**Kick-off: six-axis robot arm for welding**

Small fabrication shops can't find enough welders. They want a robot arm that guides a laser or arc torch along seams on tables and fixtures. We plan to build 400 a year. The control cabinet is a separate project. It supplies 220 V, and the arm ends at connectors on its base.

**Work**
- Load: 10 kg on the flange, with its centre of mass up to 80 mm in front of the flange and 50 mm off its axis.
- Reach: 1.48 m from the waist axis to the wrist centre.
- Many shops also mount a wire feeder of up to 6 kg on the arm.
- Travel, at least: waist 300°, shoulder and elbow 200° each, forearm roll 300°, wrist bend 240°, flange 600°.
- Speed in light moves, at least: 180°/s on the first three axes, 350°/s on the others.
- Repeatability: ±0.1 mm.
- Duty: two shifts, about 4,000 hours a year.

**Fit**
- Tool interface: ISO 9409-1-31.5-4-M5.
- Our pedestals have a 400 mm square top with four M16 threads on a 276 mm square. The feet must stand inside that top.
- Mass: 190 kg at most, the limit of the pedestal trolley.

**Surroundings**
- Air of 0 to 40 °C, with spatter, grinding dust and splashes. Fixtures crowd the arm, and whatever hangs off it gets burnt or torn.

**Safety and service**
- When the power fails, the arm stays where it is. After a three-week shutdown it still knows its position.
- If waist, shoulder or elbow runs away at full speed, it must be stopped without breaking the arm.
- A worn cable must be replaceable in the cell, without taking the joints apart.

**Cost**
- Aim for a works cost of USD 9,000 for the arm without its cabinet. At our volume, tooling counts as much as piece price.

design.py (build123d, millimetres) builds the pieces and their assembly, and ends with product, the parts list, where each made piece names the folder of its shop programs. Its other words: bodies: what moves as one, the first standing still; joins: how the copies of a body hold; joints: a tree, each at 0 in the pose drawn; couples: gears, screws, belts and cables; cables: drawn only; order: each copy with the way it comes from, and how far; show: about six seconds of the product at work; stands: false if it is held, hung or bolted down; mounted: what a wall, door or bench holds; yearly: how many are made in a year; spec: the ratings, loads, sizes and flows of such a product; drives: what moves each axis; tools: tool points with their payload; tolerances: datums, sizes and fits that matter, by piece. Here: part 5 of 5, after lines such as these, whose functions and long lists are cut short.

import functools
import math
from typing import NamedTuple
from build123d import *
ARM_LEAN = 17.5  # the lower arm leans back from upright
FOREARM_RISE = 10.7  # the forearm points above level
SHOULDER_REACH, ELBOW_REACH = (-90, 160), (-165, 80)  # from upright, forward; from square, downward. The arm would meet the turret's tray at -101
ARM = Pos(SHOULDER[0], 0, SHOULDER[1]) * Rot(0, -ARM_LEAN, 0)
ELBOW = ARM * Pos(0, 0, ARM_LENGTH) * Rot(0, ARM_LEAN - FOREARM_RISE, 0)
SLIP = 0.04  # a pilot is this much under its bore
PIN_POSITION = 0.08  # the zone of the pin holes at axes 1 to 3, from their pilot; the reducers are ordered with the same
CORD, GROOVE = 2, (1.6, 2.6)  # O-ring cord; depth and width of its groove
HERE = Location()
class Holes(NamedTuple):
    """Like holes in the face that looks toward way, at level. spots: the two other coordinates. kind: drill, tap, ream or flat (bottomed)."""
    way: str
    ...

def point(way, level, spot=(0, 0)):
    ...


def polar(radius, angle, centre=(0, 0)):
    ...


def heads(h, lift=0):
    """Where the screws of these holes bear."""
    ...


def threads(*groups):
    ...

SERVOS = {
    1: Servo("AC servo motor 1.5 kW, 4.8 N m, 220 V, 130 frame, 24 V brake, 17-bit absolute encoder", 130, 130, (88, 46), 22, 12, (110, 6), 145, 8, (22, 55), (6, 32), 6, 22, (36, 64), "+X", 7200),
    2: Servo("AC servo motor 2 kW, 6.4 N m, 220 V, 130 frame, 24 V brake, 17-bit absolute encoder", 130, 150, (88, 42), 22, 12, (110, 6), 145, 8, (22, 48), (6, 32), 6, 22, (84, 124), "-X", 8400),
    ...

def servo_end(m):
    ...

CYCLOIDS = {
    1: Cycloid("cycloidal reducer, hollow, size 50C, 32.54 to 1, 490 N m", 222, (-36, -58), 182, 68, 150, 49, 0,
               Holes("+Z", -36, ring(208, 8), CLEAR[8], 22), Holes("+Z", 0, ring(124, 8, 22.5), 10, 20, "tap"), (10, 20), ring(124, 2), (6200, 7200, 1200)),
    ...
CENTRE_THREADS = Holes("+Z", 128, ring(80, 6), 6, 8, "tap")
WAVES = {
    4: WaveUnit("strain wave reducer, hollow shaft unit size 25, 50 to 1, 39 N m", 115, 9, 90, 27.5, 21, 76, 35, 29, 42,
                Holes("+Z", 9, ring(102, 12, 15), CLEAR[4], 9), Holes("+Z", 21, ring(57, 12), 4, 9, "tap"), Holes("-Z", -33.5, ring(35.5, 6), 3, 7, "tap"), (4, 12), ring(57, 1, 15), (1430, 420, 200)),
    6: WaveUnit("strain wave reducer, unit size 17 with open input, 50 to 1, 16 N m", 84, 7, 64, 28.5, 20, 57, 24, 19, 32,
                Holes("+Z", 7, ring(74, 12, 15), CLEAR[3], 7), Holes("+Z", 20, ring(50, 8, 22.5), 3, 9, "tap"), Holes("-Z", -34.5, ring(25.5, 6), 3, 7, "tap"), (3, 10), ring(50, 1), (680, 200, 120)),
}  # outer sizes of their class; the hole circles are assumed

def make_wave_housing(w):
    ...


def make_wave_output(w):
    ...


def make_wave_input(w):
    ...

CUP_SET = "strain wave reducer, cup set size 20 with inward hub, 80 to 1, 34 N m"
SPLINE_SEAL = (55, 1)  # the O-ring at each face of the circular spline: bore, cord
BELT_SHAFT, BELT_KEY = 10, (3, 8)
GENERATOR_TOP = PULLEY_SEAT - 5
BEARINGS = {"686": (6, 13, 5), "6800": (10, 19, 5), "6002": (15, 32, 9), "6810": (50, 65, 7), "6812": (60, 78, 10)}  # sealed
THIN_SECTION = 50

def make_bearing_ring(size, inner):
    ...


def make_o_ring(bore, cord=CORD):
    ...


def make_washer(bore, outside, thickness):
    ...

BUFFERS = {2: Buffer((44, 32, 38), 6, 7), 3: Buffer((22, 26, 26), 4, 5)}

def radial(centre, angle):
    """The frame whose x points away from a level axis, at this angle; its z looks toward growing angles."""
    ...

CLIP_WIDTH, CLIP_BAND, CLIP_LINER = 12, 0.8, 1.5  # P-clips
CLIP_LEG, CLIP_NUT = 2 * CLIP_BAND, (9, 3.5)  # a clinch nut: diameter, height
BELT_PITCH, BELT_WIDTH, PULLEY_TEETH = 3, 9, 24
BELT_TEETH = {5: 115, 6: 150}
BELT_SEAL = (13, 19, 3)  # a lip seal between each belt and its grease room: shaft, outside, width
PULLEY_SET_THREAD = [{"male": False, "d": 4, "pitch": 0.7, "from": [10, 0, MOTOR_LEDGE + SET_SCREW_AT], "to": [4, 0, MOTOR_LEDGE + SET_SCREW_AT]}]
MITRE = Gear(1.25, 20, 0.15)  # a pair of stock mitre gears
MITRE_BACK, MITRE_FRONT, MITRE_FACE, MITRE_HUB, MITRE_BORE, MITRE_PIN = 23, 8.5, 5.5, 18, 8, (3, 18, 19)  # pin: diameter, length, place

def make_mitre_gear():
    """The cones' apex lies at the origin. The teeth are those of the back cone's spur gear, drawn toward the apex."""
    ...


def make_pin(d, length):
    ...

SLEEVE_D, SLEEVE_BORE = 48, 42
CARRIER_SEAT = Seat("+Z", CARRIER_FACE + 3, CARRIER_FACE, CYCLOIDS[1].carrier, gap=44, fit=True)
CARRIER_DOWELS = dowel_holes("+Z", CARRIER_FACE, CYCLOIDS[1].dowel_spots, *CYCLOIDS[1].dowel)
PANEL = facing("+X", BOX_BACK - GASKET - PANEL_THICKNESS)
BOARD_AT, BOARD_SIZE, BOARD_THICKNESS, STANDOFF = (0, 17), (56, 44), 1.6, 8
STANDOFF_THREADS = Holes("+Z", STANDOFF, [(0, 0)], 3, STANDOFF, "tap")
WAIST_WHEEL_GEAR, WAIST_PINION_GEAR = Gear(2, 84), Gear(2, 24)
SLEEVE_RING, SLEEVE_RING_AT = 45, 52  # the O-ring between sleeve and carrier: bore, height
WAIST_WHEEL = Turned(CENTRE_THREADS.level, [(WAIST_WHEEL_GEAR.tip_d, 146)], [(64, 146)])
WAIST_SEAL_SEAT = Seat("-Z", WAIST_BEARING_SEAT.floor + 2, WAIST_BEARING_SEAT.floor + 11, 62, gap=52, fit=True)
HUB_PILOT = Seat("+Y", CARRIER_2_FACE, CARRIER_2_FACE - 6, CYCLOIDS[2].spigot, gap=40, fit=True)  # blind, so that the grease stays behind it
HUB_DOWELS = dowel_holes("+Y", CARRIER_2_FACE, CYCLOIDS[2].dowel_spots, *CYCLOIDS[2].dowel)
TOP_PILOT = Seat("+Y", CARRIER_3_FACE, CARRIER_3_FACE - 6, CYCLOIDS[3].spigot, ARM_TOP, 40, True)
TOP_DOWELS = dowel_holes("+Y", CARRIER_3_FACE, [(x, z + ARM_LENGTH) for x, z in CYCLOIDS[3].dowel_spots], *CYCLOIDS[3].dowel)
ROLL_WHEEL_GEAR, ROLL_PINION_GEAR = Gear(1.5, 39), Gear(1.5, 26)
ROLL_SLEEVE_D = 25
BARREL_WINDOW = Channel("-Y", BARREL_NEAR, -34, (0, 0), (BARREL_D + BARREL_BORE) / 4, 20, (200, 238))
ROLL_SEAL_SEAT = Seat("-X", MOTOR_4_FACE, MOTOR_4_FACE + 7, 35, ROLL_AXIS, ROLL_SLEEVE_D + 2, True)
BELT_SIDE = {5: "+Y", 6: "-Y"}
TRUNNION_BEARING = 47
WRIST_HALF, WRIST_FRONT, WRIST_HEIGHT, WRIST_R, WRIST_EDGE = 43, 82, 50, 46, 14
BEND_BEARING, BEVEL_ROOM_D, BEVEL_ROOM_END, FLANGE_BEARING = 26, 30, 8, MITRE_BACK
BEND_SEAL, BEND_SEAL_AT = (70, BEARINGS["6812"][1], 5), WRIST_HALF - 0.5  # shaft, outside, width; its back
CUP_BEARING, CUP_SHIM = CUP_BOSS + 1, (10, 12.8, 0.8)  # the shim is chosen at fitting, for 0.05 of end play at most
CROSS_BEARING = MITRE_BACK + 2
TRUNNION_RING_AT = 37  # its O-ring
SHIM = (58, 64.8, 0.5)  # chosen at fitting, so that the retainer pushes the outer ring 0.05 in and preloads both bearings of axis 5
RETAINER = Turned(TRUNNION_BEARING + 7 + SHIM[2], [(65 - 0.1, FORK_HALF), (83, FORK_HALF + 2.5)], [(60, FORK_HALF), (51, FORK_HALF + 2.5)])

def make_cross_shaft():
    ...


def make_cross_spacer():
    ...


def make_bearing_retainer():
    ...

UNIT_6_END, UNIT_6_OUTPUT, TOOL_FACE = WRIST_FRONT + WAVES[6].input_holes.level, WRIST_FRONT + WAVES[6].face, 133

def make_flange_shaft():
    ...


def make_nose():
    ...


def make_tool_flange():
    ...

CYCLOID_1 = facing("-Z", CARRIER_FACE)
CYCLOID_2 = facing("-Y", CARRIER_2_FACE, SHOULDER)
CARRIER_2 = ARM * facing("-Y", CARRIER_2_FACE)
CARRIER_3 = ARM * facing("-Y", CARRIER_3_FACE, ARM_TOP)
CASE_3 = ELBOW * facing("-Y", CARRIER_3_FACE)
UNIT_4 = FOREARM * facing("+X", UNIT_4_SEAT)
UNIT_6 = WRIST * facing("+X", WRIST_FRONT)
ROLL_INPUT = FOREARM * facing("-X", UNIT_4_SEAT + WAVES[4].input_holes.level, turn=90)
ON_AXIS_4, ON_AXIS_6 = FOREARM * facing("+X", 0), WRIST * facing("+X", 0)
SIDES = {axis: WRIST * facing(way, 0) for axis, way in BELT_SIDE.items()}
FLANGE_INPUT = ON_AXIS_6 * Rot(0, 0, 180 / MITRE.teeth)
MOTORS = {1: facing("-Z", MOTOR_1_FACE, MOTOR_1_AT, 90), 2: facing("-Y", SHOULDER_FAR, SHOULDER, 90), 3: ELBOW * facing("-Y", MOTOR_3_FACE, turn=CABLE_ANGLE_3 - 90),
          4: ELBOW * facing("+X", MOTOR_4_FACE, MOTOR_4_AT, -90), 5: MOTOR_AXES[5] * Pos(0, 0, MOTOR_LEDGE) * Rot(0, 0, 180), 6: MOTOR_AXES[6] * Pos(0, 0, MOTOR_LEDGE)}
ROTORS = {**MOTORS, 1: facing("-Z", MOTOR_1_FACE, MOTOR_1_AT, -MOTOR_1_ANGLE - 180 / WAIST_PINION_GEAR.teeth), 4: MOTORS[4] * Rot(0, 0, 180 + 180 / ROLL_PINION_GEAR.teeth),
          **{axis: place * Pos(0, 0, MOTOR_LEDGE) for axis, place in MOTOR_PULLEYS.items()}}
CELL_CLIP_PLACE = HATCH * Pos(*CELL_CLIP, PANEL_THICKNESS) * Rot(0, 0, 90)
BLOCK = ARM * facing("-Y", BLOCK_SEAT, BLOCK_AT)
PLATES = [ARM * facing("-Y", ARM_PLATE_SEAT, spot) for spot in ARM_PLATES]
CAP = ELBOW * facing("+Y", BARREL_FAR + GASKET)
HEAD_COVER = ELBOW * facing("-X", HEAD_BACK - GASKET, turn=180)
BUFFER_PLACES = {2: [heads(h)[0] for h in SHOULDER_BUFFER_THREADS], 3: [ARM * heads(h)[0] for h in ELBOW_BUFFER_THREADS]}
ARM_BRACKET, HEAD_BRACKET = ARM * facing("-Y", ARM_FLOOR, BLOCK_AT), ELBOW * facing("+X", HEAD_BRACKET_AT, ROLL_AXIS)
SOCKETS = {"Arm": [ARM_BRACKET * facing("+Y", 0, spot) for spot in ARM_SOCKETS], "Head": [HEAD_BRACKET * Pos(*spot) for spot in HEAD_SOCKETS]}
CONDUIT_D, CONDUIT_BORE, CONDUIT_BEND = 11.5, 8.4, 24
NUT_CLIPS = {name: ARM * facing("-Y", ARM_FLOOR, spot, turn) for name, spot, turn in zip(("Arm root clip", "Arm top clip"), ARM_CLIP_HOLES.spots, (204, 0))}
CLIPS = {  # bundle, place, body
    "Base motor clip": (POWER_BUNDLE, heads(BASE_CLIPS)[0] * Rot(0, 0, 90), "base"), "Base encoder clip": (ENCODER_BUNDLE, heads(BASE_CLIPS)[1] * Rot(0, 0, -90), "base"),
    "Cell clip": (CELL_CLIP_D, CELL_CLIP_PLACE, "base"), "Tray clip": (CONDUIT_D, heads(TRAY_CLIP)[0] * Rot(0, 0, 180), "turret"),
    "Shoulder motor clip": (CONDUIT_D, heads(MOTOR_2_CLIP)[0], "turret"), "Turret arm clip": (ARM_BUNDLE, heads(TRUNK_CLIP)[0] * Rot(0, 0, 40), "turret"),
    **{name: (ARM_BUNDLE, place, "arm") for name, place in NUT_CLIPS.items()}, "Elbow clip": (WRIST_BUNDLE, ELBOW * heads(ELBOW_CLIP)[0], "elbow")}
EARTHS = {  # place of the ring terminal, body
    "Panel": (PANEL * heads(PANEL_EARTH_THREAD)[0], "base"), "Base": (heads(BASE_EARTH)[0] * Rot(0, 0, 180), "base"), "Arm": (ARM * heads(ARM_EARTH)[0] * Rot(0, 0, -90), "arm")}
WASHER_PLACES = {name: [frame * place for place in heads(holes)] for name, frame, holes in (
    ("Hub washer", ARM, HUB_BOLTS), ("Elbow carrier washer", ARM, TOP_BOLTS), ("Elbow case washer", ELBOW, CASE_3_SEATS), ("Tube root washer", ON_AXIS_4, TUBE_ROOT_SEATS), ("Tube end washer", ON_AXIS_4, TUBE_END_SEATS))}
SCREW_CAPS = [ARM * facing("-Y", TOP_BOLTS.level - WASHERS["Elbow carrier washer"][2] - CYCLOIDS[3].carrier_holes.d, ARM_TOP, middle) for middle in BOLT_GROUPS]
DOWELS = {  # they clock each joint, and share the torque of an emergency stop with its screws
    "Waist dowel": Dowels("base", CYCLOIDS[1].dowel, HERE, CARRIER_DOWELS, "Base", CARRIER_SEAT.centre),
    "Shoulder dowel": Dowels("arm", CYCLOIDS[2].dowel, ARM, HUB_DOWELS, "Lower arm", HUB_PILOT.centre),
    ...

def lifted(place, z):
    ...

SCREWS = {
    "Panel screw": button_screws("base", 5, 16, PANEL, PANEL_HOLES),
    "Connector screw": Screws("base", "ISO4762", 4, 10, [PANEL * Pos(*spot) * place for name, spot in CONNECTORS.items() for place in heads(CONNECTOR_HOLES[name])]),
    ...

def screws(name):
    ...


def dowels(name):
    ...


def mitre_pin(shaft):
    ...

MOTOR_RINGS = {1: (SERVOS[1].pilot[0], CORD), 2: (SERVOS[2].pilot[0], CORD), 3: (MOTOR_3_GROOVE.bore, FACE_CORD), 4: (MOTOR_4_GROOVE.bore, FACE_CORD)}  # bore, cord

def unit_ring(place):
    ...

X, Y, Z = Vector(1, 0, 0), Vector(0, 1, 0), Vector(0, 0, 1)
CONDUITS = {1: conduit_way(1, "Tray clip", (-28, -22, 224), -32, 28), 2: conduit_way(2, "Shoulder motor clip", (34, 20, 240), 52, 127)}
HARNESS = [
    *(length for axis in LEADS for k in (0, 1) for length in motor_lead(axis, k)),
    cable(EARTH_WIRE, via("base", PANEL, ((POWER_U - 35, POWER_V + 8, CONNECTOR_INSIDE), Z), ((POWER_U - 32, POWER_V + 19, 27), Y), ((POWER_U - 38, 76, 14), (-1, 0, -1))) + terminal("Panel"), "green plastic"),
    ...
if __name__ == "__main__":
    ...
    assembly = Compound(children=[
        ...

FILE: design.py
        lifted(SIDES[6], TRUNNION_BEARING) * make_bearing_ring("6810", True),  # Trunnion bearing inner ring-1
        SIDES[6] * make_bearing_retainer(),  # Bearing retainer-1
        lifted(SIDES[6], RETAINER.start - SHIM[2]) * make_washer(*SHIM),  # Preload shim-1
        lifted(SIDES[6], TRUNNION_RING_AT) * make_o_ring(BEVEL_ROOM_D - 2 * CORD),  # Trunnion O-ring-1
        SIDES[6] * make_cross_shaft(),  # Cross shaft-1
        SIDES[6] * make_cross_spacer(),  # Cross spacer-1
        lifted(SIDES[6], CROSS_BEARING) * make_bearing_ring("6800", False),  # Gear bearing outer ring-1
        lifted(SIDES[6], CROSS_BEARING) * make_bearing_ring("6800", True),  # Gear bearing inner ring-1
        lifted(SIDES[6], GENERATOR_TOP) * make_bearing_ring("6800", False),  # Pulley bearing outer ring-1
        lifted(SIDES[6], GENERATOR_TOP) * make_bearing_ring("6800", True),  # Pulley bearing inner ring-1
        *[shaft * make_mitre_gear() for shaft in (SIDES[6], FLANGE_INPUT)],  # Mitre gear
        *[mitre_pin(shaft) * make_pin(*MITRE_PIN[:2]) for shaft in (SIDES[6], FLANGE_INPUT)],  # Mitre pin
        *[place * screw for place, screw in screws("Trunnion screw")],  # Trunnion screw
        *[place * screw for place, screw in screws("Retainer screw")],  # Retainer screw
        *[place * screw for place, screw in screws("Wrist grease plug")],  # Wrist grease plug
        *[place * screw for place, screw in screws("Wrist outlet plug")],  # Wrist outlet plug
        *[place * screw for place, screw in screws("Bend outlet plug")],  # Bend outlet plug
        FLANGE_INPUT * make_flange_shaft(),  # Flange shaft-1
        lifted(ON_AXIS_6, FLANGE_BEARING) * make_bearing_ring("6002", False),  # Flange shaft bearing outer ring-1
        lifted(ON_AXIS_6, FLANGE_BEARING) * make_bearing_ring("6002", True),  # Flange shaft bearing inner ring-1
        UNIT_6 * make_wave_housing(WAVES[6]),  # Flange reducer housing-1
        UNIT_6 * make_wave_output(WAVES[6]),  # Flange reducer output-1
        lifted(FLANGE_INPUT, WRIST_FRONT) * make_wave_input(WAVES[6]),  # Flange reducer input-1
        unit_ring(UNIT_6) * make_o_ring(WAVES[6].body),  # Flange reducer O-ring-1
        ON_AXIS_6 * make_nose(),  # Nose-1
        ON_AXIS_6 * make_tool_flange(),  # Tool flange-1
        *[place * dowel for place, dowel in dowels("Tool flange dowel")],  # Tool flange dowel
        *[place * screw for place, screw in screws("Flange shaft screw")],  # Flange shaft screw
        *[place * screw for place, screw in screws("Nose screw")],  # Nose screw
        *[place * screw for place, screw in screws("Tool flange screw")],  # Tool flange screw
    ])


# ---------------------------------------------------------------- parts list
WHITE, GREY, BLACK = "white paint", "#6f7c87 paint", "black paint"
# The A356 castings that carry load (lower arm, elbow housing, forearm tube, fork, wrist body) leave the foundry heat treated to T6.
IRON, DUCTILE, A356, ALLOY, GEAR_STEEL, SHAFT_STEEL = "cast iron", "ductile iron", "aluminium A356", "aluminium 6061-T6", "case-hardening steel 16MnCr5", "steel C45"
PIN_STEEL, SHEET_STEEL, ACETAL = "structural steel S355", "galvanised steel DX51D", "acetal (POM)"
COUNTS = {"Standoff": 4, "Arm plate": 2, "Side gasket": 2, "Side cover": 2, "Driven pulley": 2, "Pulley washer": 2, "Shaft key": 3, "Mitre gear": 2, "Mitre pin": 2,
          "Earth terminal": len(EARTHS), "Earth washer": len(EARTHS), "Shoulder buffer": 2, "Elbow buffer": 2, "Seal sleeve": 2, "Belt shaft seal": 2, "Spline O-ring": 2,
          "Elbow screw cap": len(SCREW_CAPS), **{f"{name} {half}": len(places) for name, places in SOCKETS.items() for half in ("socket", "plug")},
          **{name: len(places) for name, places in WASHER_PLACES.items()}, **{name: len(s.places) for name, s in (SCREWS | DOWELS).items()}}
AXES = {1: "Waist", 2: "Shoulder", 3: "Elbow", 4: "Roll", 5: "Bend", 6: "Flange"}
MADE = {
    "Base": (IRON, GREY), "Connector panel": ("mild steel S235", GREY), "Panel gasket": ("rubber NBR", "black rubber"), "Battery board": ("FR4", "green plastic"),
    "Waist sleeve": (SHAFT_STEEL, "blackened steel"), "Waist wheel": (GEAR_STEEL, "steel"), "Waist pinion": (GEAR_STEEL, "steel"), "Pinion cap": (SHAFT_STEEL, "blackened steel"), "Turret": (DUCTILE, WHITE),
    "Lower arm": (A356, WHITE), "Shoulder cover": (ALLOY, WHITE), "Arm plate": (ALLOY, WHITE), "Arm block": (A356, WHITE),
    "Elbow housing": (A356, WHITE), "Elbow cap": (A356, WHITE), "Cap gasket": ("silicone", "white plastic"), "Head cover": (A356, WHITE), "Head gasket": ("silicone", "white plastic"),
    "Roll wheel": (GEAR_STEEL, "steel"), "Roll pinion": (GEAR_STEEL, "steel"), "Forearm adapter": (ALLOY, WHITE), "Roll sleeve": (SHAFT_STEEL, "blackened steel"),
    "Forearm tube": (A356, WHITE), "Fork": (A356, WHITE), "Side cover": (A356, WHITE), "Side gasket": ("silicone", "white plastic"),
    "Bend motor plate": (ALLOY, "aluminium"), "Flange motor plate": (ALLOY, "aluminium"),
    "Wrist body": (A356, WHITE), "Bend cartridge": (SHAFT_STEEL, "blackened steel"), "Bend cap": (ALLOY, "aluminium"), "Clamp ring": (SHAFT_STEEL, "blackened steel"), "Bend shaft": (SHAFT_STEEL, "blackened steel"),
    "Cross shaft": (SHAFT_STEEL, "blackened steel"), "Cross spacer": (SHAFT_STEEL, "blackened steel"), "Trunnion": (SHAFT_STEEL, "blackened steel"), "Bearing retainer": (ALLOY, "aluminium"),
    "Flange shaft": (SHAFT_STEEL, "blackened steel"), "Nose": (ALLOY, BLACK), "Tool flange": ("alloy steel 42CrMo4", "nickel"), "Wrist grommet": ("rubber NBR", "black rubber"),
    "Stop pin": (PIN_STEEL, "blackened steel"), "Battery hatch": ("mild steel S235", GREY), "Hatch gasket": ("rubber NBR", "black rubber"), "Seal sleeve": (SHAFT_STEEL, "blackened steel"),
    "Floor plate": (SHEET_STEEL, "zinc steel"), "Arm bracket": (SHEET_STEEL, "zinc steel"), "Head bracket": (SHEET_STEEL, "zinc steel"), "Loop liner": (ACETAL, "white plastic"),
    "Shoulder loop cover": (ACETAL, "white plastic"), "Elbow loop cover": ("PA12", "white plastic"), "Elbow screw cap": ("silicone", "white plastic")}


def bought(name, material="steel", finish=None, grams=None, *holes):
    return {"bought": name, "material": material, "finish": finish or material, **({"grams": round(grams)} if grams else {}), **({"threads": threads(*holes)} if threads(*holes) else {})}


def stud(length, pitch):
    return {"threads": [{"male": True, "d": 8, "pitch": pitch, "from": [0, 0, 0], "to": [0, 0, -length]}]}


def key_name(width, length):
    return f"parallel key DIN6885 A {width} x {width} x {length}, steel C45"


PIECES = {name: {"folder": name.lower().replace(" ", "_"), "material": material, "finish": finish} for name, (material, finish) in MADE.items()}
for name, s in SCREWS.items():
    PIECES[name] = {**bought("taper screw plug DIN906 M8x1, steel, hexagon socket 4"), **stud(s.length, 1)} if s.standard == "DIN906" else {"bought": f"{s.standard} M{s.d}x{s.length}"}
for name, s in DOWELS.items():
    d, length = s.size
    PIECES[name] = bought(f"diamond locating pin {d} x {length}, hardened steel, shank p6, head {d - SLIP:g}") if s.pilot else {"bought": f"ISO2338 {d}x{length}"}
for name in ("Panel screw", "Hatch screw", "Floor plate screw", "Arm plate screw", "Arm clip screw", "Loop cover screw", "Elbow cap screw", "Head cover screw", "Tube root screw", "Tube end screw", "Zero hole screw", "Far cover screw", "Near cover screw"):
    PIECES[name]["finish"] = "zinc steel"
for axis, name in AXES.items():
    m, paint = SERVOS[axis], "#2c3238 paint" if axis == 1 else BLACK
    PIECES |= {f"{name} motor {part}": bought(m.name, "steel", paint, share * m.grams) for part, share in (("stator", 0.55), ("brake", 0.18), ("encoder", 0.05))}
    PIECES[f"{name} motor rotor"] = bought(m.name, "steel", None, 0.22 * m.grams, servo_end(m))
    if m.key:
        PIECES |= {f"{name} motor key": bought(key_name(*m.key)), f"{name} motor O-ring": {"bought": "ORING {}x{}".format(*MOTOR_RINGS[axis])}}
for axis, c in CYCLOIDS.items():
    PIECES |= {f"{AXES[axis]} reducer {part}": bought(c.name, "steel", "blackened steel", grams, holes)
               for part, grams, holes in zip(("case", "carrier", "input"), c.grams, (c.case_holes, c.carrier_holes, None if c.spigot else CENTRE_THREADS))}
    PIECES[f"{AXES[axis]} reducer O-ring"] = {"bought": f"ORING {c.body - 2 * CORD}x{CORD}"}
for axis, b in BUFFERS.items():
    PIECES[f"{AXES[axis]} buffer"] = bought("polyurethane bumper block {} x {} x {}, 95 Shore A, counterbored for M{}".format(*b.size, b.screw), "rubber", "white plastic")
for axis, w in WAVES.items():
    PIECES |= {f"{AXES[axis]} reducer {part}": bought(w.name, "steel", "blackened steel", grams, holes)
               for part, grams, holes in zip(("housing", "output", "input"), w.grams, (None, w.output_holes, w.input_holes))}
    PIECES[f"{AXES[axis]} reducer O-ring"] = {"bought": f"ORING {w.body}x{CORD}"}
for name, (d, _, _) in CLIPS.items():
    clip = f"cushioned cable clamp for {d} mm, steel band {CLIP_WIDTH} wide with a rubber liner, M5 {'clinch nut' if name in NUT_CLIPS else 'hole'}"
    nut = Holes("-Z", 0, [(0, 0)], 5, CLIP_LEG + CLIP_NUT[1], "tap") if name in NUT_CLIPS else None
    PIECES |= {name: bought(clip, "steel", "zinc steel", None, nut), f"{name} liner": bought(clip, "rubber", "black rubber")}
for name in SOCKETS:
    connector = "latching wire connector, 2 x 4 poles at 3 mm, 250 V 8.5 A, keyed, snap-in socket and plug with crimp contacts"
    PIECES |= {f"{name} {half}": bought(connector, "PA6", "black plastic") for half in ("socket", "plug")}
for axis in CONDUITS:
    PIECES[f"{AXES[axis]} motor conduit"] = {**bought(f"corrugated conduit {CONDUIT_BORE} x {CONDUIT_D}, flame-retardant PA6, cut to length", "PA6", "black plastic"), "flexible": True}
for name, size in {"Waist input": "6812", "Bend": "6812", "Cup": "686", "Cap": "6800", "Trunnion": "6810", "Gear": "6800", "Pulley": "6800", "Flange shaft": "6002"}.items():
    bore, outside, width = BEARINGS[size]
    entry = {"bought": f"BEARING {size}"} if bore < THIN_SECTION else bought(f"thin-section ball bearing {size}-2RS, {bore} x {outside} x {width}")
    PIECES |= {f"{name} bearing {which} ring": entry for which in ("outer", "inner")}
for axis in BELT_SIDE:
    PIECES[f"{AXES[axis]} belt"] = {**bought(f"timing belt round-tooth 3 mm, {BELT_WIDTH} wide, endless, {BELT_TEETH[axis]} teeth", "rubber", "black rubber"), "flexible": True}
    PIECES[f"{AXES[axis]} motor pulley"] = {**bought(f"timing pulley HTD 3M, {PULLEY_TEETH} teeth, flanged, with hub and set screw, {SERVOS[axis].shaft[0]} mm bore", "aluminium"), "threads": PULLEY_SET_THREAD}
PIECES |= {
    "Power connector": bought("heavy-duty connector size 24B, bulkhead housing with earth contact and keyed crimp modules: 2 x 4 poles 40 A, 2 x 8 poles 16 A, a blank, 12 poles 10 A", "aluminium", "grey paint", 380),
    "Encoder connector": bought("heavy-duty connector size 16B, screened EMC bulkhead housing with keyed 40-pole crimp insert, gold contacts", "aluminium", "grey paint", 260),
    "Standoff": bought(f"hexagon standoff M3 x {STANDOFF}, female-female, 5.5 across flats, brass", "brass", None, None, STANDOFF_THREADS),
    "Cell": bought("lithium thionyl chloride primary cell ER14505, 3.6 V 2.6 Ah, sleeved, with leads and plug", "steel", "#5a3d8a plastic", 19),
    "Earth terminal": bought("crimp ring terminal M5, uninsulated, 1.5-2.5 mm2, tinned copper", "copper", "nickel"),
    "Earth washer": bought("conical contact washer DIN6796 M5, 1.2 thick, zinc steel", "spring steel", "zinc steel"),
    **{name: bought("small washer ISO7092 M8, 15 x 1.6, steel 300 HV") for name in ("Hub washer", "Elbow carrier washer")},
    **{name: bought("small washer ISO7092 M6, 11 x 1.6, steel 300 HV", "steel", "zinc steel") for name in ("Elbow case washer", "Tube root washer")},
    "Tube end washer": bought("small washer ISO7092 M5, 9 x 1, steel 300 HV", "steel", "zinc steel"),
    **{name: bought("bearing preload shim {} x {} x {}, spring steel, in steps of 0.05".format(*size), "spring steel") for name, size in (("Preload shim", SHIM), ("Cup bearing shim", CUP_SHIM))},
    "Spline O-ring": {"bought": "ORING {}x{}".format(*SPLINE_SEAL)},
    "Trunnion O-ring": {"bought": f"ORING {BEVEL_ROOM_D - 2 * CORD}x{CORD}"},
    **{name: bought("slim lip seal {} x {} x {}, type G, nbr".format(*size), "rubber NBR", "black rubber") for name, size in (("Bend seal", BEND_SEAL), ("Belt shaft seal", BELT_SEAL))},
    "Waist sleeve O-ring": {"bought": f"ORING {SLEEVE_RING}x{CORD}"},
    "Roll pinion washer": bought("large or penny washer M4, 16 x 1.2, zinc steel"),
    "Pulley washer": bought("large or penny washer ISO7093 M4, 12 x 1, zinc steel"),
    "Waist seal": bought(f"rotary shaft seal {SLEEVE_D} x {WAIST_SEAL_SEAT.d} x 8, type A, nbr", "rubber NBR", "black rubber"),
    "Roll seal": bought(f"rotary shaft seal {ROLL_SLEEVE_D} x {ROLL_SEAL_SEAT.d} x 7, type A, nbr", "rubber NBR", "black rubber"),
    "Driven pulley": bought(f"timing pulley HTD 3M, {PULLEY_TEETH} teeth, without flanges, {BELT_SHAFT} mm bore with keyway", "aluminium"),
    "Shaft key": bought(key_name(*BELT_KEY)),
    "Mitre gear": bought(f"mitre gear, module {MITRE.module}, {MITRE.teeth} teeth, hardened steel, {MITRE_BORE} mm bore"),
    "Mitre pin": bought(f"coiled spring pin ISO 8750, {MITRE_PIN[0]} x {MITRE_PIN[1]}", "spring steel"),
    **{f"Bend {part}": bought(CUP_SET, "steel", None, grams) for part, grams in (("circular spline", 130), ("flexspline", 56), ("wave generator", 84))}}


def copies(*names):
    """A piece's name stands for all its copies."""
    return [copy for name in names for copy in ([f"{name}-{k + 1}" for k in range(COUNTS.get(name, 1))] if name in PIECES else [name])]


def motor(axis):
    return [f"{AXES[axis]} motor {part}" for part in ("stator", "brake", "encoder")]


def reducer(axis):
    return [f"{AXES[axis]} reducer {part}" for part in (("housing", "output", "input") if axis in WAVES else ("case", "carrier", "input"))]


def bearing(name):
    return [f"{name} bearing outer ring", f"{name} bearing inner ring"]


MEMBERS = {
    "base": ["Base"],
    "turret": ["Turret", "Waist reducer case", "Waist reducer O-ring", "Waist input bearing outer ring", "Waist seal", *motor(1), "Waist motor O-ring", "Tray clip", "Tray clip liner",
               "Shoulder motor clip", "Shoulder motor clip liner", "Turret arm clip", "Turret arm clip liner",
               "Shoulder reducer case", "Shoulder reducer O-ring", *motor(2), "Shoulder motor O-ring", "Shoulder buffer", "Loop liner", "Waist motor conduit", "Shoulder motor conduit"],
    "waist input": ["Waist reducer input", "Waist wheel", "Waist input bearing inner ring"],
    "waist rotor": ["Waist motor rotor", "Waist motor key", "Waist pinion", "Pinion cap"],
    "arm": ["Lower arm", "Shoulder reducer carrier", "Shoulder cover", "Arm block", "Arm plate", *NUT_CLIPS, *(f"{name} liner" for name in NUT_CLIPS),
            "Shoulder loop cover", "Arm bracket", "Arm socket", "Arm plug", "Elbow carrier washer", "Elbow screw cap",
            "Elbow buffer", "Elbow reducer carrier", "Hub washer", "Earth terminal-3", "Earth washer-3"],
    "shoulder rotor": ["Shoulder motor rotor", "Shoulder motor key", "Shoulder reducer input"],
    "elbow": ["Elbow housing", "Elbow reducer case", "Elbow reducer O-ring", *motor(3), "Elbow motor O-ring", "Cap gasket", "Elbow cap", "Elbow clip", "Elbow clip liner",
              *motor(4), "Roll motor O-ring", "Roll reducer housing", "Roll reducer O-ring", "Roll seal", "Head gasket", "Head cover", "Elbow case washer",
              "Elbow loop cover", "Head bracket", "Head socket", "Head plug"],
    "elbow rotor": ["Elbow motor rotor", "Elbow motor key", "Elbow reducer input"],
    "roll input": ["Roll reducer input", "Roll wheel"],
    "roll rotor": ["Roll motor rotor", "Roll motor key", "Roll pinion", "Roll pinion washer"],
    "forearm": ["Forearm tube", "Roll reducer output", "Forearm adapter", "Roll sleeve", "Fork", "Wrist grommet", "Side gasket", "Side cover", *motor(5), *motor(6), "Bend motor plate", "Flange motor plate",
                "Bend belt", "Flange belt", "Bend cartridge", "Bend bearing inner ring", "Bend circular spline", "Bend cap", "Cap bearing outer ring", "Trunnion bearing outer ring", "Bearing retainer",
                "Preload shim", "Spline O-ring", "Belt shaft seal-1", "Tube root washer", "Tube end washer"],
    "bend input": ["Bend shaft", "Bend wave generator", "Cup bearing inner ring", "Cap bearing inner ring", "Driven pulley-1", "Pulley washer-1", "Shaft key-1", "Shaft key-3", "Seal sleeve-1"],
    "bend rotor": ["Bend motor rotor", "Bend motor pulley"],
    "wrist": ["Wrist body", "Bend bearing outer ring", "Bend flexspline", "Clamp ring", "Cup bearing outer ring", "Trunnion", "Trunnion bearing inner ring", "Gear bearing outer ring",
              "Pulley bearing outer ring", "Flange shaft bearing outer ring", "Flange reducer housing", "Flange reducer O-ring", "Nose",
              "Bend seal", "Cup bearing shim", "Trunnion O-ring", "Belt shaft seal-2"],
    "flange input": ["Flange shaft", "Flange reducer input", "Flange shaft bearing inner ring", "Mitre gear-2", "Mitre pin-2"],
    "cross shaft": ["Cross shaft", "Cross spacer", "Gear bearing inner ring", "Pulley bearing inner ring", "Mitre gear-1", "Mitre pin-1", "Driven pulley-2", "Pulley washer-2", "Shaft key-2", "Seal sleeve-2"],
    "flange rotor": ["Flange motor rotor", "Flange motor pulley"],
    "flange": ["Tool flange", "Flange reducer output"]}


def heading(place, sense=1, way=Z):
    return [round(sense * v, 5) for v in (place * Pos(way)).position - place.position]


def hinge(name, on, moves, place, sense=1, reach=None):
    return {"name": name, "type": "hinge", "on": on, "moves": moves, "at": list(place.position), "axis": heading(place, sense), **({"range": reach} if reach else {})}


def couple(follows, drive, follower, driver, **more):
    return {"follows": follows, "drive": drive, "between": copies(follower, driver), **more}


def drive(axis, rated, peak, speed, **more):
    return {"joint": AXES[axis].lower(), "by": copies(motor(axis)[0], f"{AXES[axis]} motor rotor"), "rated": rated, "peak": peak, "speed": speed, "brake": True, **more}


# ---------------------------------------------------------------- order of assembly
def put(names, place=None, sense=1, travel=60, way=Z):
    """One step: the pieces come along the z of a place."""
    names = copies(*([names] if isinstance(names, str) else names))
    return [{"put": names, **({"from": heading(place, sense, way), "travel": travel} if place else {})}]


def screwed(*names):
    return [step for name in names for step in put(name, SCREWS[name].places[0], 1, SCREWS[name].length + 5)]


def screwed_in_scallops(name, washer):
    """Each washer and screw is laid into its scallop from the side."""
    s = SCREWS[name]
    outward = [list(place.position - (ON_AXIS_4 * Pos(0, 0, (ON_AXIS_4.inverse() * place).position.Z)).position) for place in s.places]
    return [{"put": [copy], "path": [heading(place, lift), way]} for piece, lift in ((washer, 3), (name, s.length + 3)) for copy, place, way in zip(copies(piece), s.places, outward)]


def dowelled(*names):
    return [step for name in names for step in put(name, DOWELS[name].places[0], 1, DOWELS[name].size[1])]


def group(name, *steps):
    return [{"group": name, "steps": sum(steps, [])}]


def fitted(name, steps, place, sense=1, travel=80):
    """Built aside, then put in."""
    return group(name, *steps) + put("@" + name, place, sense, travel)


def clip_fitted(name, travel=30):
    return put([name, f"{name} liner"], CLIPS[name][1], 1, travel) + screwed(f"{name} screw")


def through_window(names, *moves):
    """Into the lower arm; moves: from their place to under the block's window."""
    return [{"put": copies(*names), "path": [heading(ARM, way=Vector(move)) for move in (*moves, (0, -70, 0))]}]


def clip_drawn_in(name, *moves):
    """Shut round the bundle, it is drawn in with it from the block's window."""
    return through_window([name, f"{name} liner"], (0, -2, 0), *moves)


def bracket_fitted(name, way_in):
    socket = SOCKETS[name][0]
    steps = [put(f"{name} bracket"), put(f"{name} socket", socket, -1, 15), put(f"{name} plug", socket, 1, 12)]
    return group(f"{name.lower()} bracket", *steps) + way_in + screwed(f"{name} bracket screw")


def sleeved(axis):
    return [{"put": copies(f"{AXES[axis]} motor conduit"), "in_place": "threaded"}]  # over its lead


def looped(name):
    return [{"put": copies(name), "in_place": "wound"}]  # an endless belt is hooked over the motor's pulley, slid onto the driven one, and tensioned by sliding the motor's plate


def motor_fitted(axis, gear, *ends, travel):
    name, place = AXES[axis], ROTORS[axis]
    steps = [put([*motor(axis), f"{name} motor rotor"]), put(f"{name} motor O-ring", place), put(f"{name} motor key", place, 1, 15, X), put(gear, place), *(put(end, place) for end in ends[:-1]), screwed(ends[-1])]
    return fitted(f"{name} motor", steps, place, -1, travel) + screwed(f"{name} motor screw")


def belt_motor_fitted(axis):
    name, place = AXES[axis], MOTORS[axis]
    steps = [put([*motor(axis), f"{name} motor rotor"]), put(f"{name} motor plate", place), screwed(f"{name} motor screw"), put(f"{name} motor pulley", place), screwed(f"{name} set screw")]
    return fitted(f"{name} motor", steps, place, 1, 130) + screwed(f"{name} plate screw")


def pulley_fitted(k, axis, screw):
    side = SIDES[axis]
    return (put(f"Belt shaft seal-{k}", side) + put(f"Seal sleeve-{k}", side) + put(f"Shaft key-{k}", side, 1, 8, X) + put(f"Driven pulley-{k}", side) + put(f"Pulley washer-{k}", side)
            + screwed(screw))


def buffers_fitted(axis):
    name = f"{AXES[axis]} buffer"
    return [step for k, place in enumerate(BUFFER_PLACES[axis]) for piece in (name, f"{name} screw") for step in put(f"{piece}-{k + 1}", place, 1, 45)]


def earthed(name):
    k, (place, _) = list(EARTHS).index(name) + 1, EARTHS[name]
    return put(f"Earth terminal-{k}", place) + put(f"Earth washer-{k}", place) + screwed(f"{name} earth screw")


# The finished loom, with its plugs on, is laid in link by link as the arm grows, and each clip is shut round it before it is screwed down; the steps list pieces only
FAR, NEAR = SIDES[5], SIDES[6]
BASE_STEPS = [
    put("Base"), put("Waist sleeve", HERE, -1, 180), screwed("Waist sleeve screw"), put("Waist sleeve O-ring", HERE, 1, 145),
    clip_fitted("Base motor clip", 60), clip_fitted("Base encoder clip", 60), put("Stop pin", HERE, 1, 125), screwed("Stop pin screw", "Waist outlet plug"), dowelled("Waist dowel"), earthed("Base"),
    fitted("turret", [put("Turret"), put("Waist seal", HERE, -1, 90),
                      fitted("waist reducer", [put(reducer(1)), put("Waist reducer O-ring", HERE), put("Waist wheel", HERE), screwed("Waist wheel screw"), put(bearing("Waist input"), HERE)], HERE, -1),
                      screwed("Waist case screw")], HERE, 1, 170),
    screwed("Waist carrier screw", "Waist grease plug"), clip_fitted("Tray clip"), clip_fitted("Turret arm clip"), clip_fitted("Shoulder motor clip"),
    motor_fitted(1, "Waist pinion", "Pinion cap", "Waist pinion screw", travel=200),
    fitted("shoulder reducer", [put(reducer(2)[:2]), put("Shoulder reducer O-ring", CYCLOID_2, -1)], CYCLOID_2), screwed("Shoulder case screw"), put("Loop liner", CYCLOID_2),
    motor_fitted(2, "Shoulder reducer input", "Shoulder input screw", travel=90), screwed("Shoulder grease plug"), buffers_fitted(2), sleeved(1), sleeved(2),
    put("Floor plate", HERE, -1, 10), screwed("Floor plate screw")]
ARM_STEPS = [
    fitted("lower arm", [put("Lower arm"), dowelled("Shoulder dowel", "Elbow dowel"), buffers_fitted(3), put("Arm plate", PLATES[0]),
                         screwed("Arm plate screw", "Shoulder outlet plug", "Elbow outlet plug")], CARRIER_2),
    put("Hub washer", CARRIER_2), screwed("Shoulder hub screw"),
    fitted("elbow reducer", [put(reducer(3)[:2]), put("Elbow reducer O-ring", CASE_3, -1)], CASE_3, -1),
    put("Elbow carrier washer", CARRIER_3), screwed("Elbow carrier screw"), put("Elbow screw cap", CARRIER_3, 1, 20),
    fitted("elbow housing", [put("Elbow housing"), put("Elbow loop cover", ELBOW * radial((0, 0), sum(BARREL_WINDOW.angles) / 2), 1, 20, X),
                             *(put(copy, place, 1, 15) for copy, place in zip(copies("Loop cover screw"), SCREWS["Loop cover screw"].places))], CASE_3, -1, 90),
    put("Elbow case washer", CASE_3, -1, 90), screwed("Elbow case screw"),
    motor_fitted(3, "Elbow reducer input", "Elbow input screw", travel=150), screwed("Elbow grease plug"),
    put("Roll seal", UNIT_4, -1, 90), fitted("roll reducer", [put(reducer(4)), put("Roll reducer O-ring", UNIT_4, -1), put("Roll wheel", ROLL_INPUT), screwed("Roll wheel screw")], UNIT_4), screwed("Roll reducer screw"),
    motor_fitted(4, "Roll pinion", "Roll pinion washer", "Roll pinion screw", travel=120), screwed("Roll grease plug", "Roll outlet plug"),
    fitted("adapter", [put("Forearm adapter"), put("Roll sleeve", UNIT_4, 1, 120), dowelled("Adapter dowel", "Tube root dowel")], UNIT_4, 1, 110), screwed("Adapter screw"),
    put("Forearm tube", UNIT_4), screwed_in_scallops("Tube root screw", "Tube root washer")]
WRIST_STEPS = [
    put("Fork"), put("Wrist grommet", UNIT_6, -1), dowelled("Tube end dowel", "Cartridge dowel"),
    fitted("wrist body", [put("Wrist body"), put(bearing("Bend"), FAR), put("Bend seal", FAR), dowelled("Flexspline dowel"), screwed("Wrist grease plug", "Wrist outlet plug"),
                          fitted("flange drive", [put(reducer(6)), put("Flange reducer O-ring", UNIT_6, -1), put("Flange shaft", UNIT_6, -1), screwed("Flange shaft screw"), put(bearing("Flange shaft"), UNIT_6, -1), put("Mitre gear-2", UNIT_6, -1),
                                                  put("Mitre pin-2", mitre_pin(FLANGE_INPUT), 1, 25)], UNIT_6, 1, 90),
                          put("Nose", UNIT_6), screwed("Nose screw"), fitted("tool flange", [put("Tool flange"), dowelled("Tool flange dowel")], UNIT_6), screwed("Tool flange screw")], UNIT_6, 1, 110),
    put("Bend cartridge", FAR), screwed("Cartridge screw"), put("Bend flexspline", FAR), put("Clamp ring", FAR), screwed("Flexspline screw"),
    put("Cup bearing shim", FAR), put("Spline O-ring-1", FAR), put("Bend circular spline", FAR), put("Spline O-ring-2", FAR),
    fitted("bend shaft", [put("Bend shaft"), put(bearing("Cup"), FAR, -1), put("Shaft key-3", FAR, 1, 8, X), put("Bend wave generator", FAR)], FAR),
    put(bearing("Cap"), FAR), put("Bend cap", FAR), screwed("Circular spline screw", "Bend outlet plug"), pulley_fitted(1, 5, "Bend pulley screw"),
    fitted("trunnion", [put("Cross shaft"), put("Mitre gear-1", NEAR, -1), put("Mitre pin-1", mitre_pin(NEAR), 1, 25), put(bearing("Gear"), NEAR), put("Trunnion", NEAR), put("Cross spacer", NEAR),
                        put(bearing("Pulley"), NEAR), put("Trunnion O-ring", NEAR, -1)], NEAR),
    screwed("Trunnion screw"), put(bearing("Trunnion"), NEAR), put("Preload shim", NEAR), put("Bearing retainer", NEAR), screwed("Retainer screw"), pulley_fitted(2, 6, "Cross pulley screw"),
    belt_motor_fitted(5), belt_motor_fitted(6), looped("Bend belt"), looped("Flange belt")]

CLOSING_STEPS = [
    screwed_in_scallops("Tube end screw", "Tube end washer"), clip_fitted("Elbow clip"), bracket_fitted("Head", put("@head bracket", HEAD_BRACKET, -1, 70)),
    clip_drawn_in("Arm root clip", (-19, 0, 30), (0, 0, 62)), clip_drawn_in("Arm top clip", (-16, 0, -82), (0, 0, -101)), screwed("Arm clip screw"), earthed("Arm"),
    bracket_fitted("Arm", through_window(["@arm bracket"], (0, -9, 0), (0, 0, -8))),
    put("Arm block", BLOCK), screwed("Arm block screw"), put("Shoulder loop cover", CARRIER_2, 1, 15), put("Shoulder cover", CARRIER_2),
    put("Cap gasket", CAP), put("Elbow cap", CAP), screwed("Elbow cap screw"), put("Head gasket", HEAD_COVER), put("Head cover", HEAD_COVER), screwed("Head cover screw"),
    put("Side gasket-1", FAR), put("Side cover-1", FAR), screwed("Far cover screw", "Zero hole screw"), put("Side gasket-2", NEAR), put("Side cover-2", NEAR), screwed("Near cover screw"), put("Panel gasket", PANEL, -1),
    fitted("panel", [put("Connector panel"), put(["Power connector", "Encoder connector"], PANEL, -1), screwed("Connector screw"), earthed("Panel")], PANEL, -1), screwed("Panel screw"),
    put("Hatch gasket", PANEL, -1),
    fitted("hatch", [put("Battery hatch"), put("Standoff", PANEL), screwed("Standoff screw"), put("Battery board", PANEL), screwed("Board screw"),
                     put(["Cell clip", "Cell clip liner"], PANEL), put("Cell", CELL_CLIP_PLACE, 1, 60, Y), screwed("Cell clip screw")], PANEL, -1),
    screwed("Hatch screw")]


def pin_tolerances(pilots, holes):
    """The joint's face and the pilots are the datums."""
    face = point(holes[0].way, holes[0].level, polar(holes[0].d, 180, holes[0].spots[0]))
    return {"datums": [list(face), *(list(point(p.way, (p.top + p.floor) / 2, polar(p.d / 2, 0, p.centre))) for p in pilots)],
            "features": [{"at": list(place.position), "d": h.d, "size": "H7", "position": PIN_POSITION} for h in holes for place in heads(h, -h.depth / 2)]}


TOOL_POINT = lifted(ON_AXIS_6, TOOL_FACE)
ELBOW_ANGLE = ARM_LEAN - FOREARM_RISE

product = {
    "name": "Six-axis welding robot arm",
    "yearly": 400,
    "pieces": PIECES,
    "bodies": {body: copies(*names, *(name for name, s in (SCREWS | DOWELS).items() if s.body == body)) for body, names in MEMBERS.items()},
    "joins": [["Shoulder cover-1", "Lower arm-1", "press"], ["Roll sleeve-1", "Forearm adapter-1", "press"], ["Mitre pin-1", "Cross shaft-1", "press"], ["Mitre pin-2", "Flange shaft-1", "press"],
              ["Waist seal-1", "Turret-1", "press"], ["Roll seal-1", "Elbow housing-1", "press"], ["Cell-1", "Cell clip liner-1", "clamp"],
              ["Bend seal-1", "Wrist body-1", "press"], ["Belt shaft seal-1", "Bend cap-1", "press"], ["Belt shaft seal-2", "Trunnion-1", "press"],
              ["Loop liner-1", "Turret-1", "snap"], *([copy, "Lower arm-1", "press"] for copy in copies("Elbow screw cap")),
              ["Waist motor conduit-1", "Tray clip liner-1", "clamp"], ["Shoulder motor conduit-1", "Shoulder motor clip liner-1", "clamp"],
              *([copy, f"{name} bracket-1", "snap"] for name in SOCKETS for copy in copies(f"{name} socket")),
              *([copy, f"{s.piece}-1", "press"] for name, s in DOWELS.items() for copy in copies(name))],
    "joints": [
        hinge("waist", "base", "turret", CYCLOID_1, -1, [-170, 170]),
        hinge("waist input", "turret", "waist input", lifted(HERE, WAIST_WHEEL.start)),
        hinge("waist rotor", "turret", "waist rotor", MOTORS[1], -1),
        hinge("shoulder", "turret", "arm", CYCLOID_2, -1, [ARM_LEAN + angle for angle in SHOULDER_REACH]),
        hinge("shoulder rotor", "turret", "shoulder rotor", MOTORS[2], -1),
        hinge("elbow", "arm", "elbow", CASE_3, -1, [angle - ELBOW_ANGLE for angle in ELBOW_REACH]),
        hinge("elbow rotor", "elbow", "elbow rotor", MOTORS[3], -1),
        hinge("roll", "elbow", "forearm", UNIT_4, 1, [-180, 180]),
        hinge("roll input", "elbow", "roll input", UNIT_4),
        hinge("roll rotor", "elbow", "roll rotor", MOTORS[4]),
        hinge("bend", "forearm", "wrist", FAR, 1, [-135, 135]),
        hinge("bend input", "forearm", "bend input", lifted(FAR, GENERATOR_TOP)),
        hinge("bend rotor", "forearm", "bend rotor", MOTORS[5]),
        hinge("flange", "wrist", "flange", UNIT_6, 1, [-360, 360]),
        hinge("flange input", "wrist", "flange input", UNIT_6),
        hinge("cross shaft", "wrist", "cross shaft", lifted(NEAR, GENERATOR_TOP), -1),
        hinge("flange rotor", "forearm", "flange rotor", MOTORS[6], -1)],
    "couples": [
        couple("waist input", "waist", "Waist reducer input", "Waist reducer carrier", ratio=-32.54, unit=True),
        couple("waist rotor", "waist input", "Waist pinion", "Waist wheel", ratio=-WAIST_WHEEL_GEAR.teeth / WAIST_PINION_GEAR.teeth),
        couple("shoulder rotor", "shoulder", "Shoulder reducer input", "Shoulder reducer carrier", ratio=121, unit=True),
        couple("elbow rotor", "elbow", "Elbow reducer input", "Elbow reducer carrier", ratio=-121, unit=True),
        couple("roll input", "roll", "Roll reducer input", "Roll reducer output", ratio=-50, unit=True),
        couple("roll rotor", "roll input", "Roll pinion", "Roll wheel", ratio=-ROLL_WHEEL_GEAR.teeth / ROLL_PINION_GEAR.teeth),
        couple("bend input", "bend", "Bend wave generator", "Bend flexspline", ratio=-80, unit=True),
        couple("bend rotor", "bend input", "Bend motor pulley", "Driven pulley-1", belt="Bend belt-1"),
        couple("flange input", "flange", "Flange reducer input", "Flange reducer output", ratio=-50, unit=True),
        couple("cross shaft", "flange input", "Mitre gear-1", "Mitre gear-2", ratio=1),
        couple("flange rotor", "cross shaft", "Flange motor pulley", "Driven pulley-2", belt="Flange belt-1")],
    # Rated is the lesser of the reducer's rating and the motor's torque through it; peak is what the reducer bears at starts and stops, or three times the motor's.
    # Speeds are the top speeds of light moves: the motors are rated at 3000 rpm and run up to 5000 (130 and 80 frames) or 6000, with less torque.
    # At full stretch weight and payload ask 410 N m of the shoulder, whose motor gives 620 without pause; its reducer's 412 is the mean torque for 6000 h, not a limit on holding.
    # Load limit: 10 kg up to 100 mm off the flange. A wire feeder of up to 6 kg on the elbow raises full stretch to 465 N m, so with one the mean reach of a program is kept to 1.25 m.
    # The roll bearing bears 258 N m of tilt. At the load limit weight puts 122 on it, and each rad/s2 adds 17.9 at the shoulder, 10.4 at the elbow, and 19.9 sideways at the waist.
    # The controller scales the ramps of all three axes together, so that this sum stays under 258. Stretched out, one axis alone has 6 rad/s2 at the shoulder (229 N m; 790 at
    # its own reducer, with the feeder), 12 at the elbow (247) or 11 at the waist (251); all at once have 4, 4 and 5 (255). The peaks below are for lighter loads and emergency stops.
    # The waist meets its pin at 171 either way; shoulder and elbow meet their buffers one degree past their ranges, and squeeze them by 9.5 and 8 degrees at most.
    "drives": [drive(1, 435, 1225, 200), drive(2, 412, 1029, 220), drive(3, 231, 612, 220), drive(4, 39, 98, 400), drive(5, 34, 74, 430), drive(6, 14, 34, 720, **{"with": "bend"})],
    "tools": [{"on": "Tool flange-1", "at": list(TOOL_POINT.position), "payload_kg": 10}],
    # Supply: the cabinet (3 kVA, left out) holds the main switch, a breaker for each of six servo drives, the brakes' fused 24 V 5 A supply and the two-channel stop circuit,
    # which cuts the drives and drops the brakes.
    # Power connector: drives of 220 V, and 36 cores on 36 poles. Axes 1 and 2, 7.5 and 10 A (peak 22 and 30), have a 40 A module each, with 4 x 1.5 mm2; axes 3 and 4, 4.2 and 2.6 A
    # (peak 12.6 and 7.8), share a 16 A module, with 4 x 0.5 mm2; axes 5 and 6, 1.6 and 1.4 A (peak 4.8 and 4.2), share the other, with 4 x 0.25 mm2; beyond the blank, the six brakes
    # (24 V; 0.8 A on axes 1 and 2, else 0.3) have the 10 A module.
    # A power lead is six loose fine-stranded ETFE cores (phases, earth, brake pair), 0.8 to 2 mm each, so that they bear the loops' bends, in a copper braid that is earthed at the
    # connector's housing. It lies wholly inside castings, covers and conduit. The connectors in arm and head carry six cores and the screen of one cable each.
    # Encoder connector: six screened 4 mm cables of three pairs of 0.1 mm2, for 5 V 0.15 A from each drive, data, and 3.6 V 0.05 mA of backup from the cell, through the board's fuse
    # and diodes: 24 poles, 6 for the screens and 4 for the backup.
    # Earth: panel, base and lower arm have a wire and a screw each; turret, elbow and forearm are earthed by the motors that are bolted to them.
    "cables": HARNESS,
    "order": sum([*BASE_STEPS, *ARM_STEPS, fitted("wrist", WRIST_STEPS, UNIT_6), *CLOSING_STEPS], []),
    "show": [
        {"move": {"waist": -35, "shoulder": 40, "elbow": -5, "bend": 60}, "seconds": 1.5},
        {"move": {"waist": 30, "shoulder": 48, "elbow": -18, "roll": 30, "flange": 120}, "seconds": 2, "steady": True},
        {"move": {"waist": 45, "shoulder": 20, "elbow": 10, "roll": -70, "bend": 80, "flange": -260}, "seconds": 1.5},
        {"move": {"waist": 0, "shoulder": 0, "elbow": 0, "roll": 0, "bend": 0, "flange": 0}, "seconds": 1.3}],
    "tolerances": {"Base": pin_tolerances([CARRIER_SEAT], [CARRIER_DOWELS]), "Lower arm": pin_tolerances([HUB_PILOT, TOP_PILOT], [HUB_DOWELS, TOP_DOWELS])},
    "stands": False,
    "mounted": ["Base-1"],
    "spec": {"grams": 170000,
             "volts": 220, "mates": [["Tool flange-1", "PCD 31.5"]]},
}
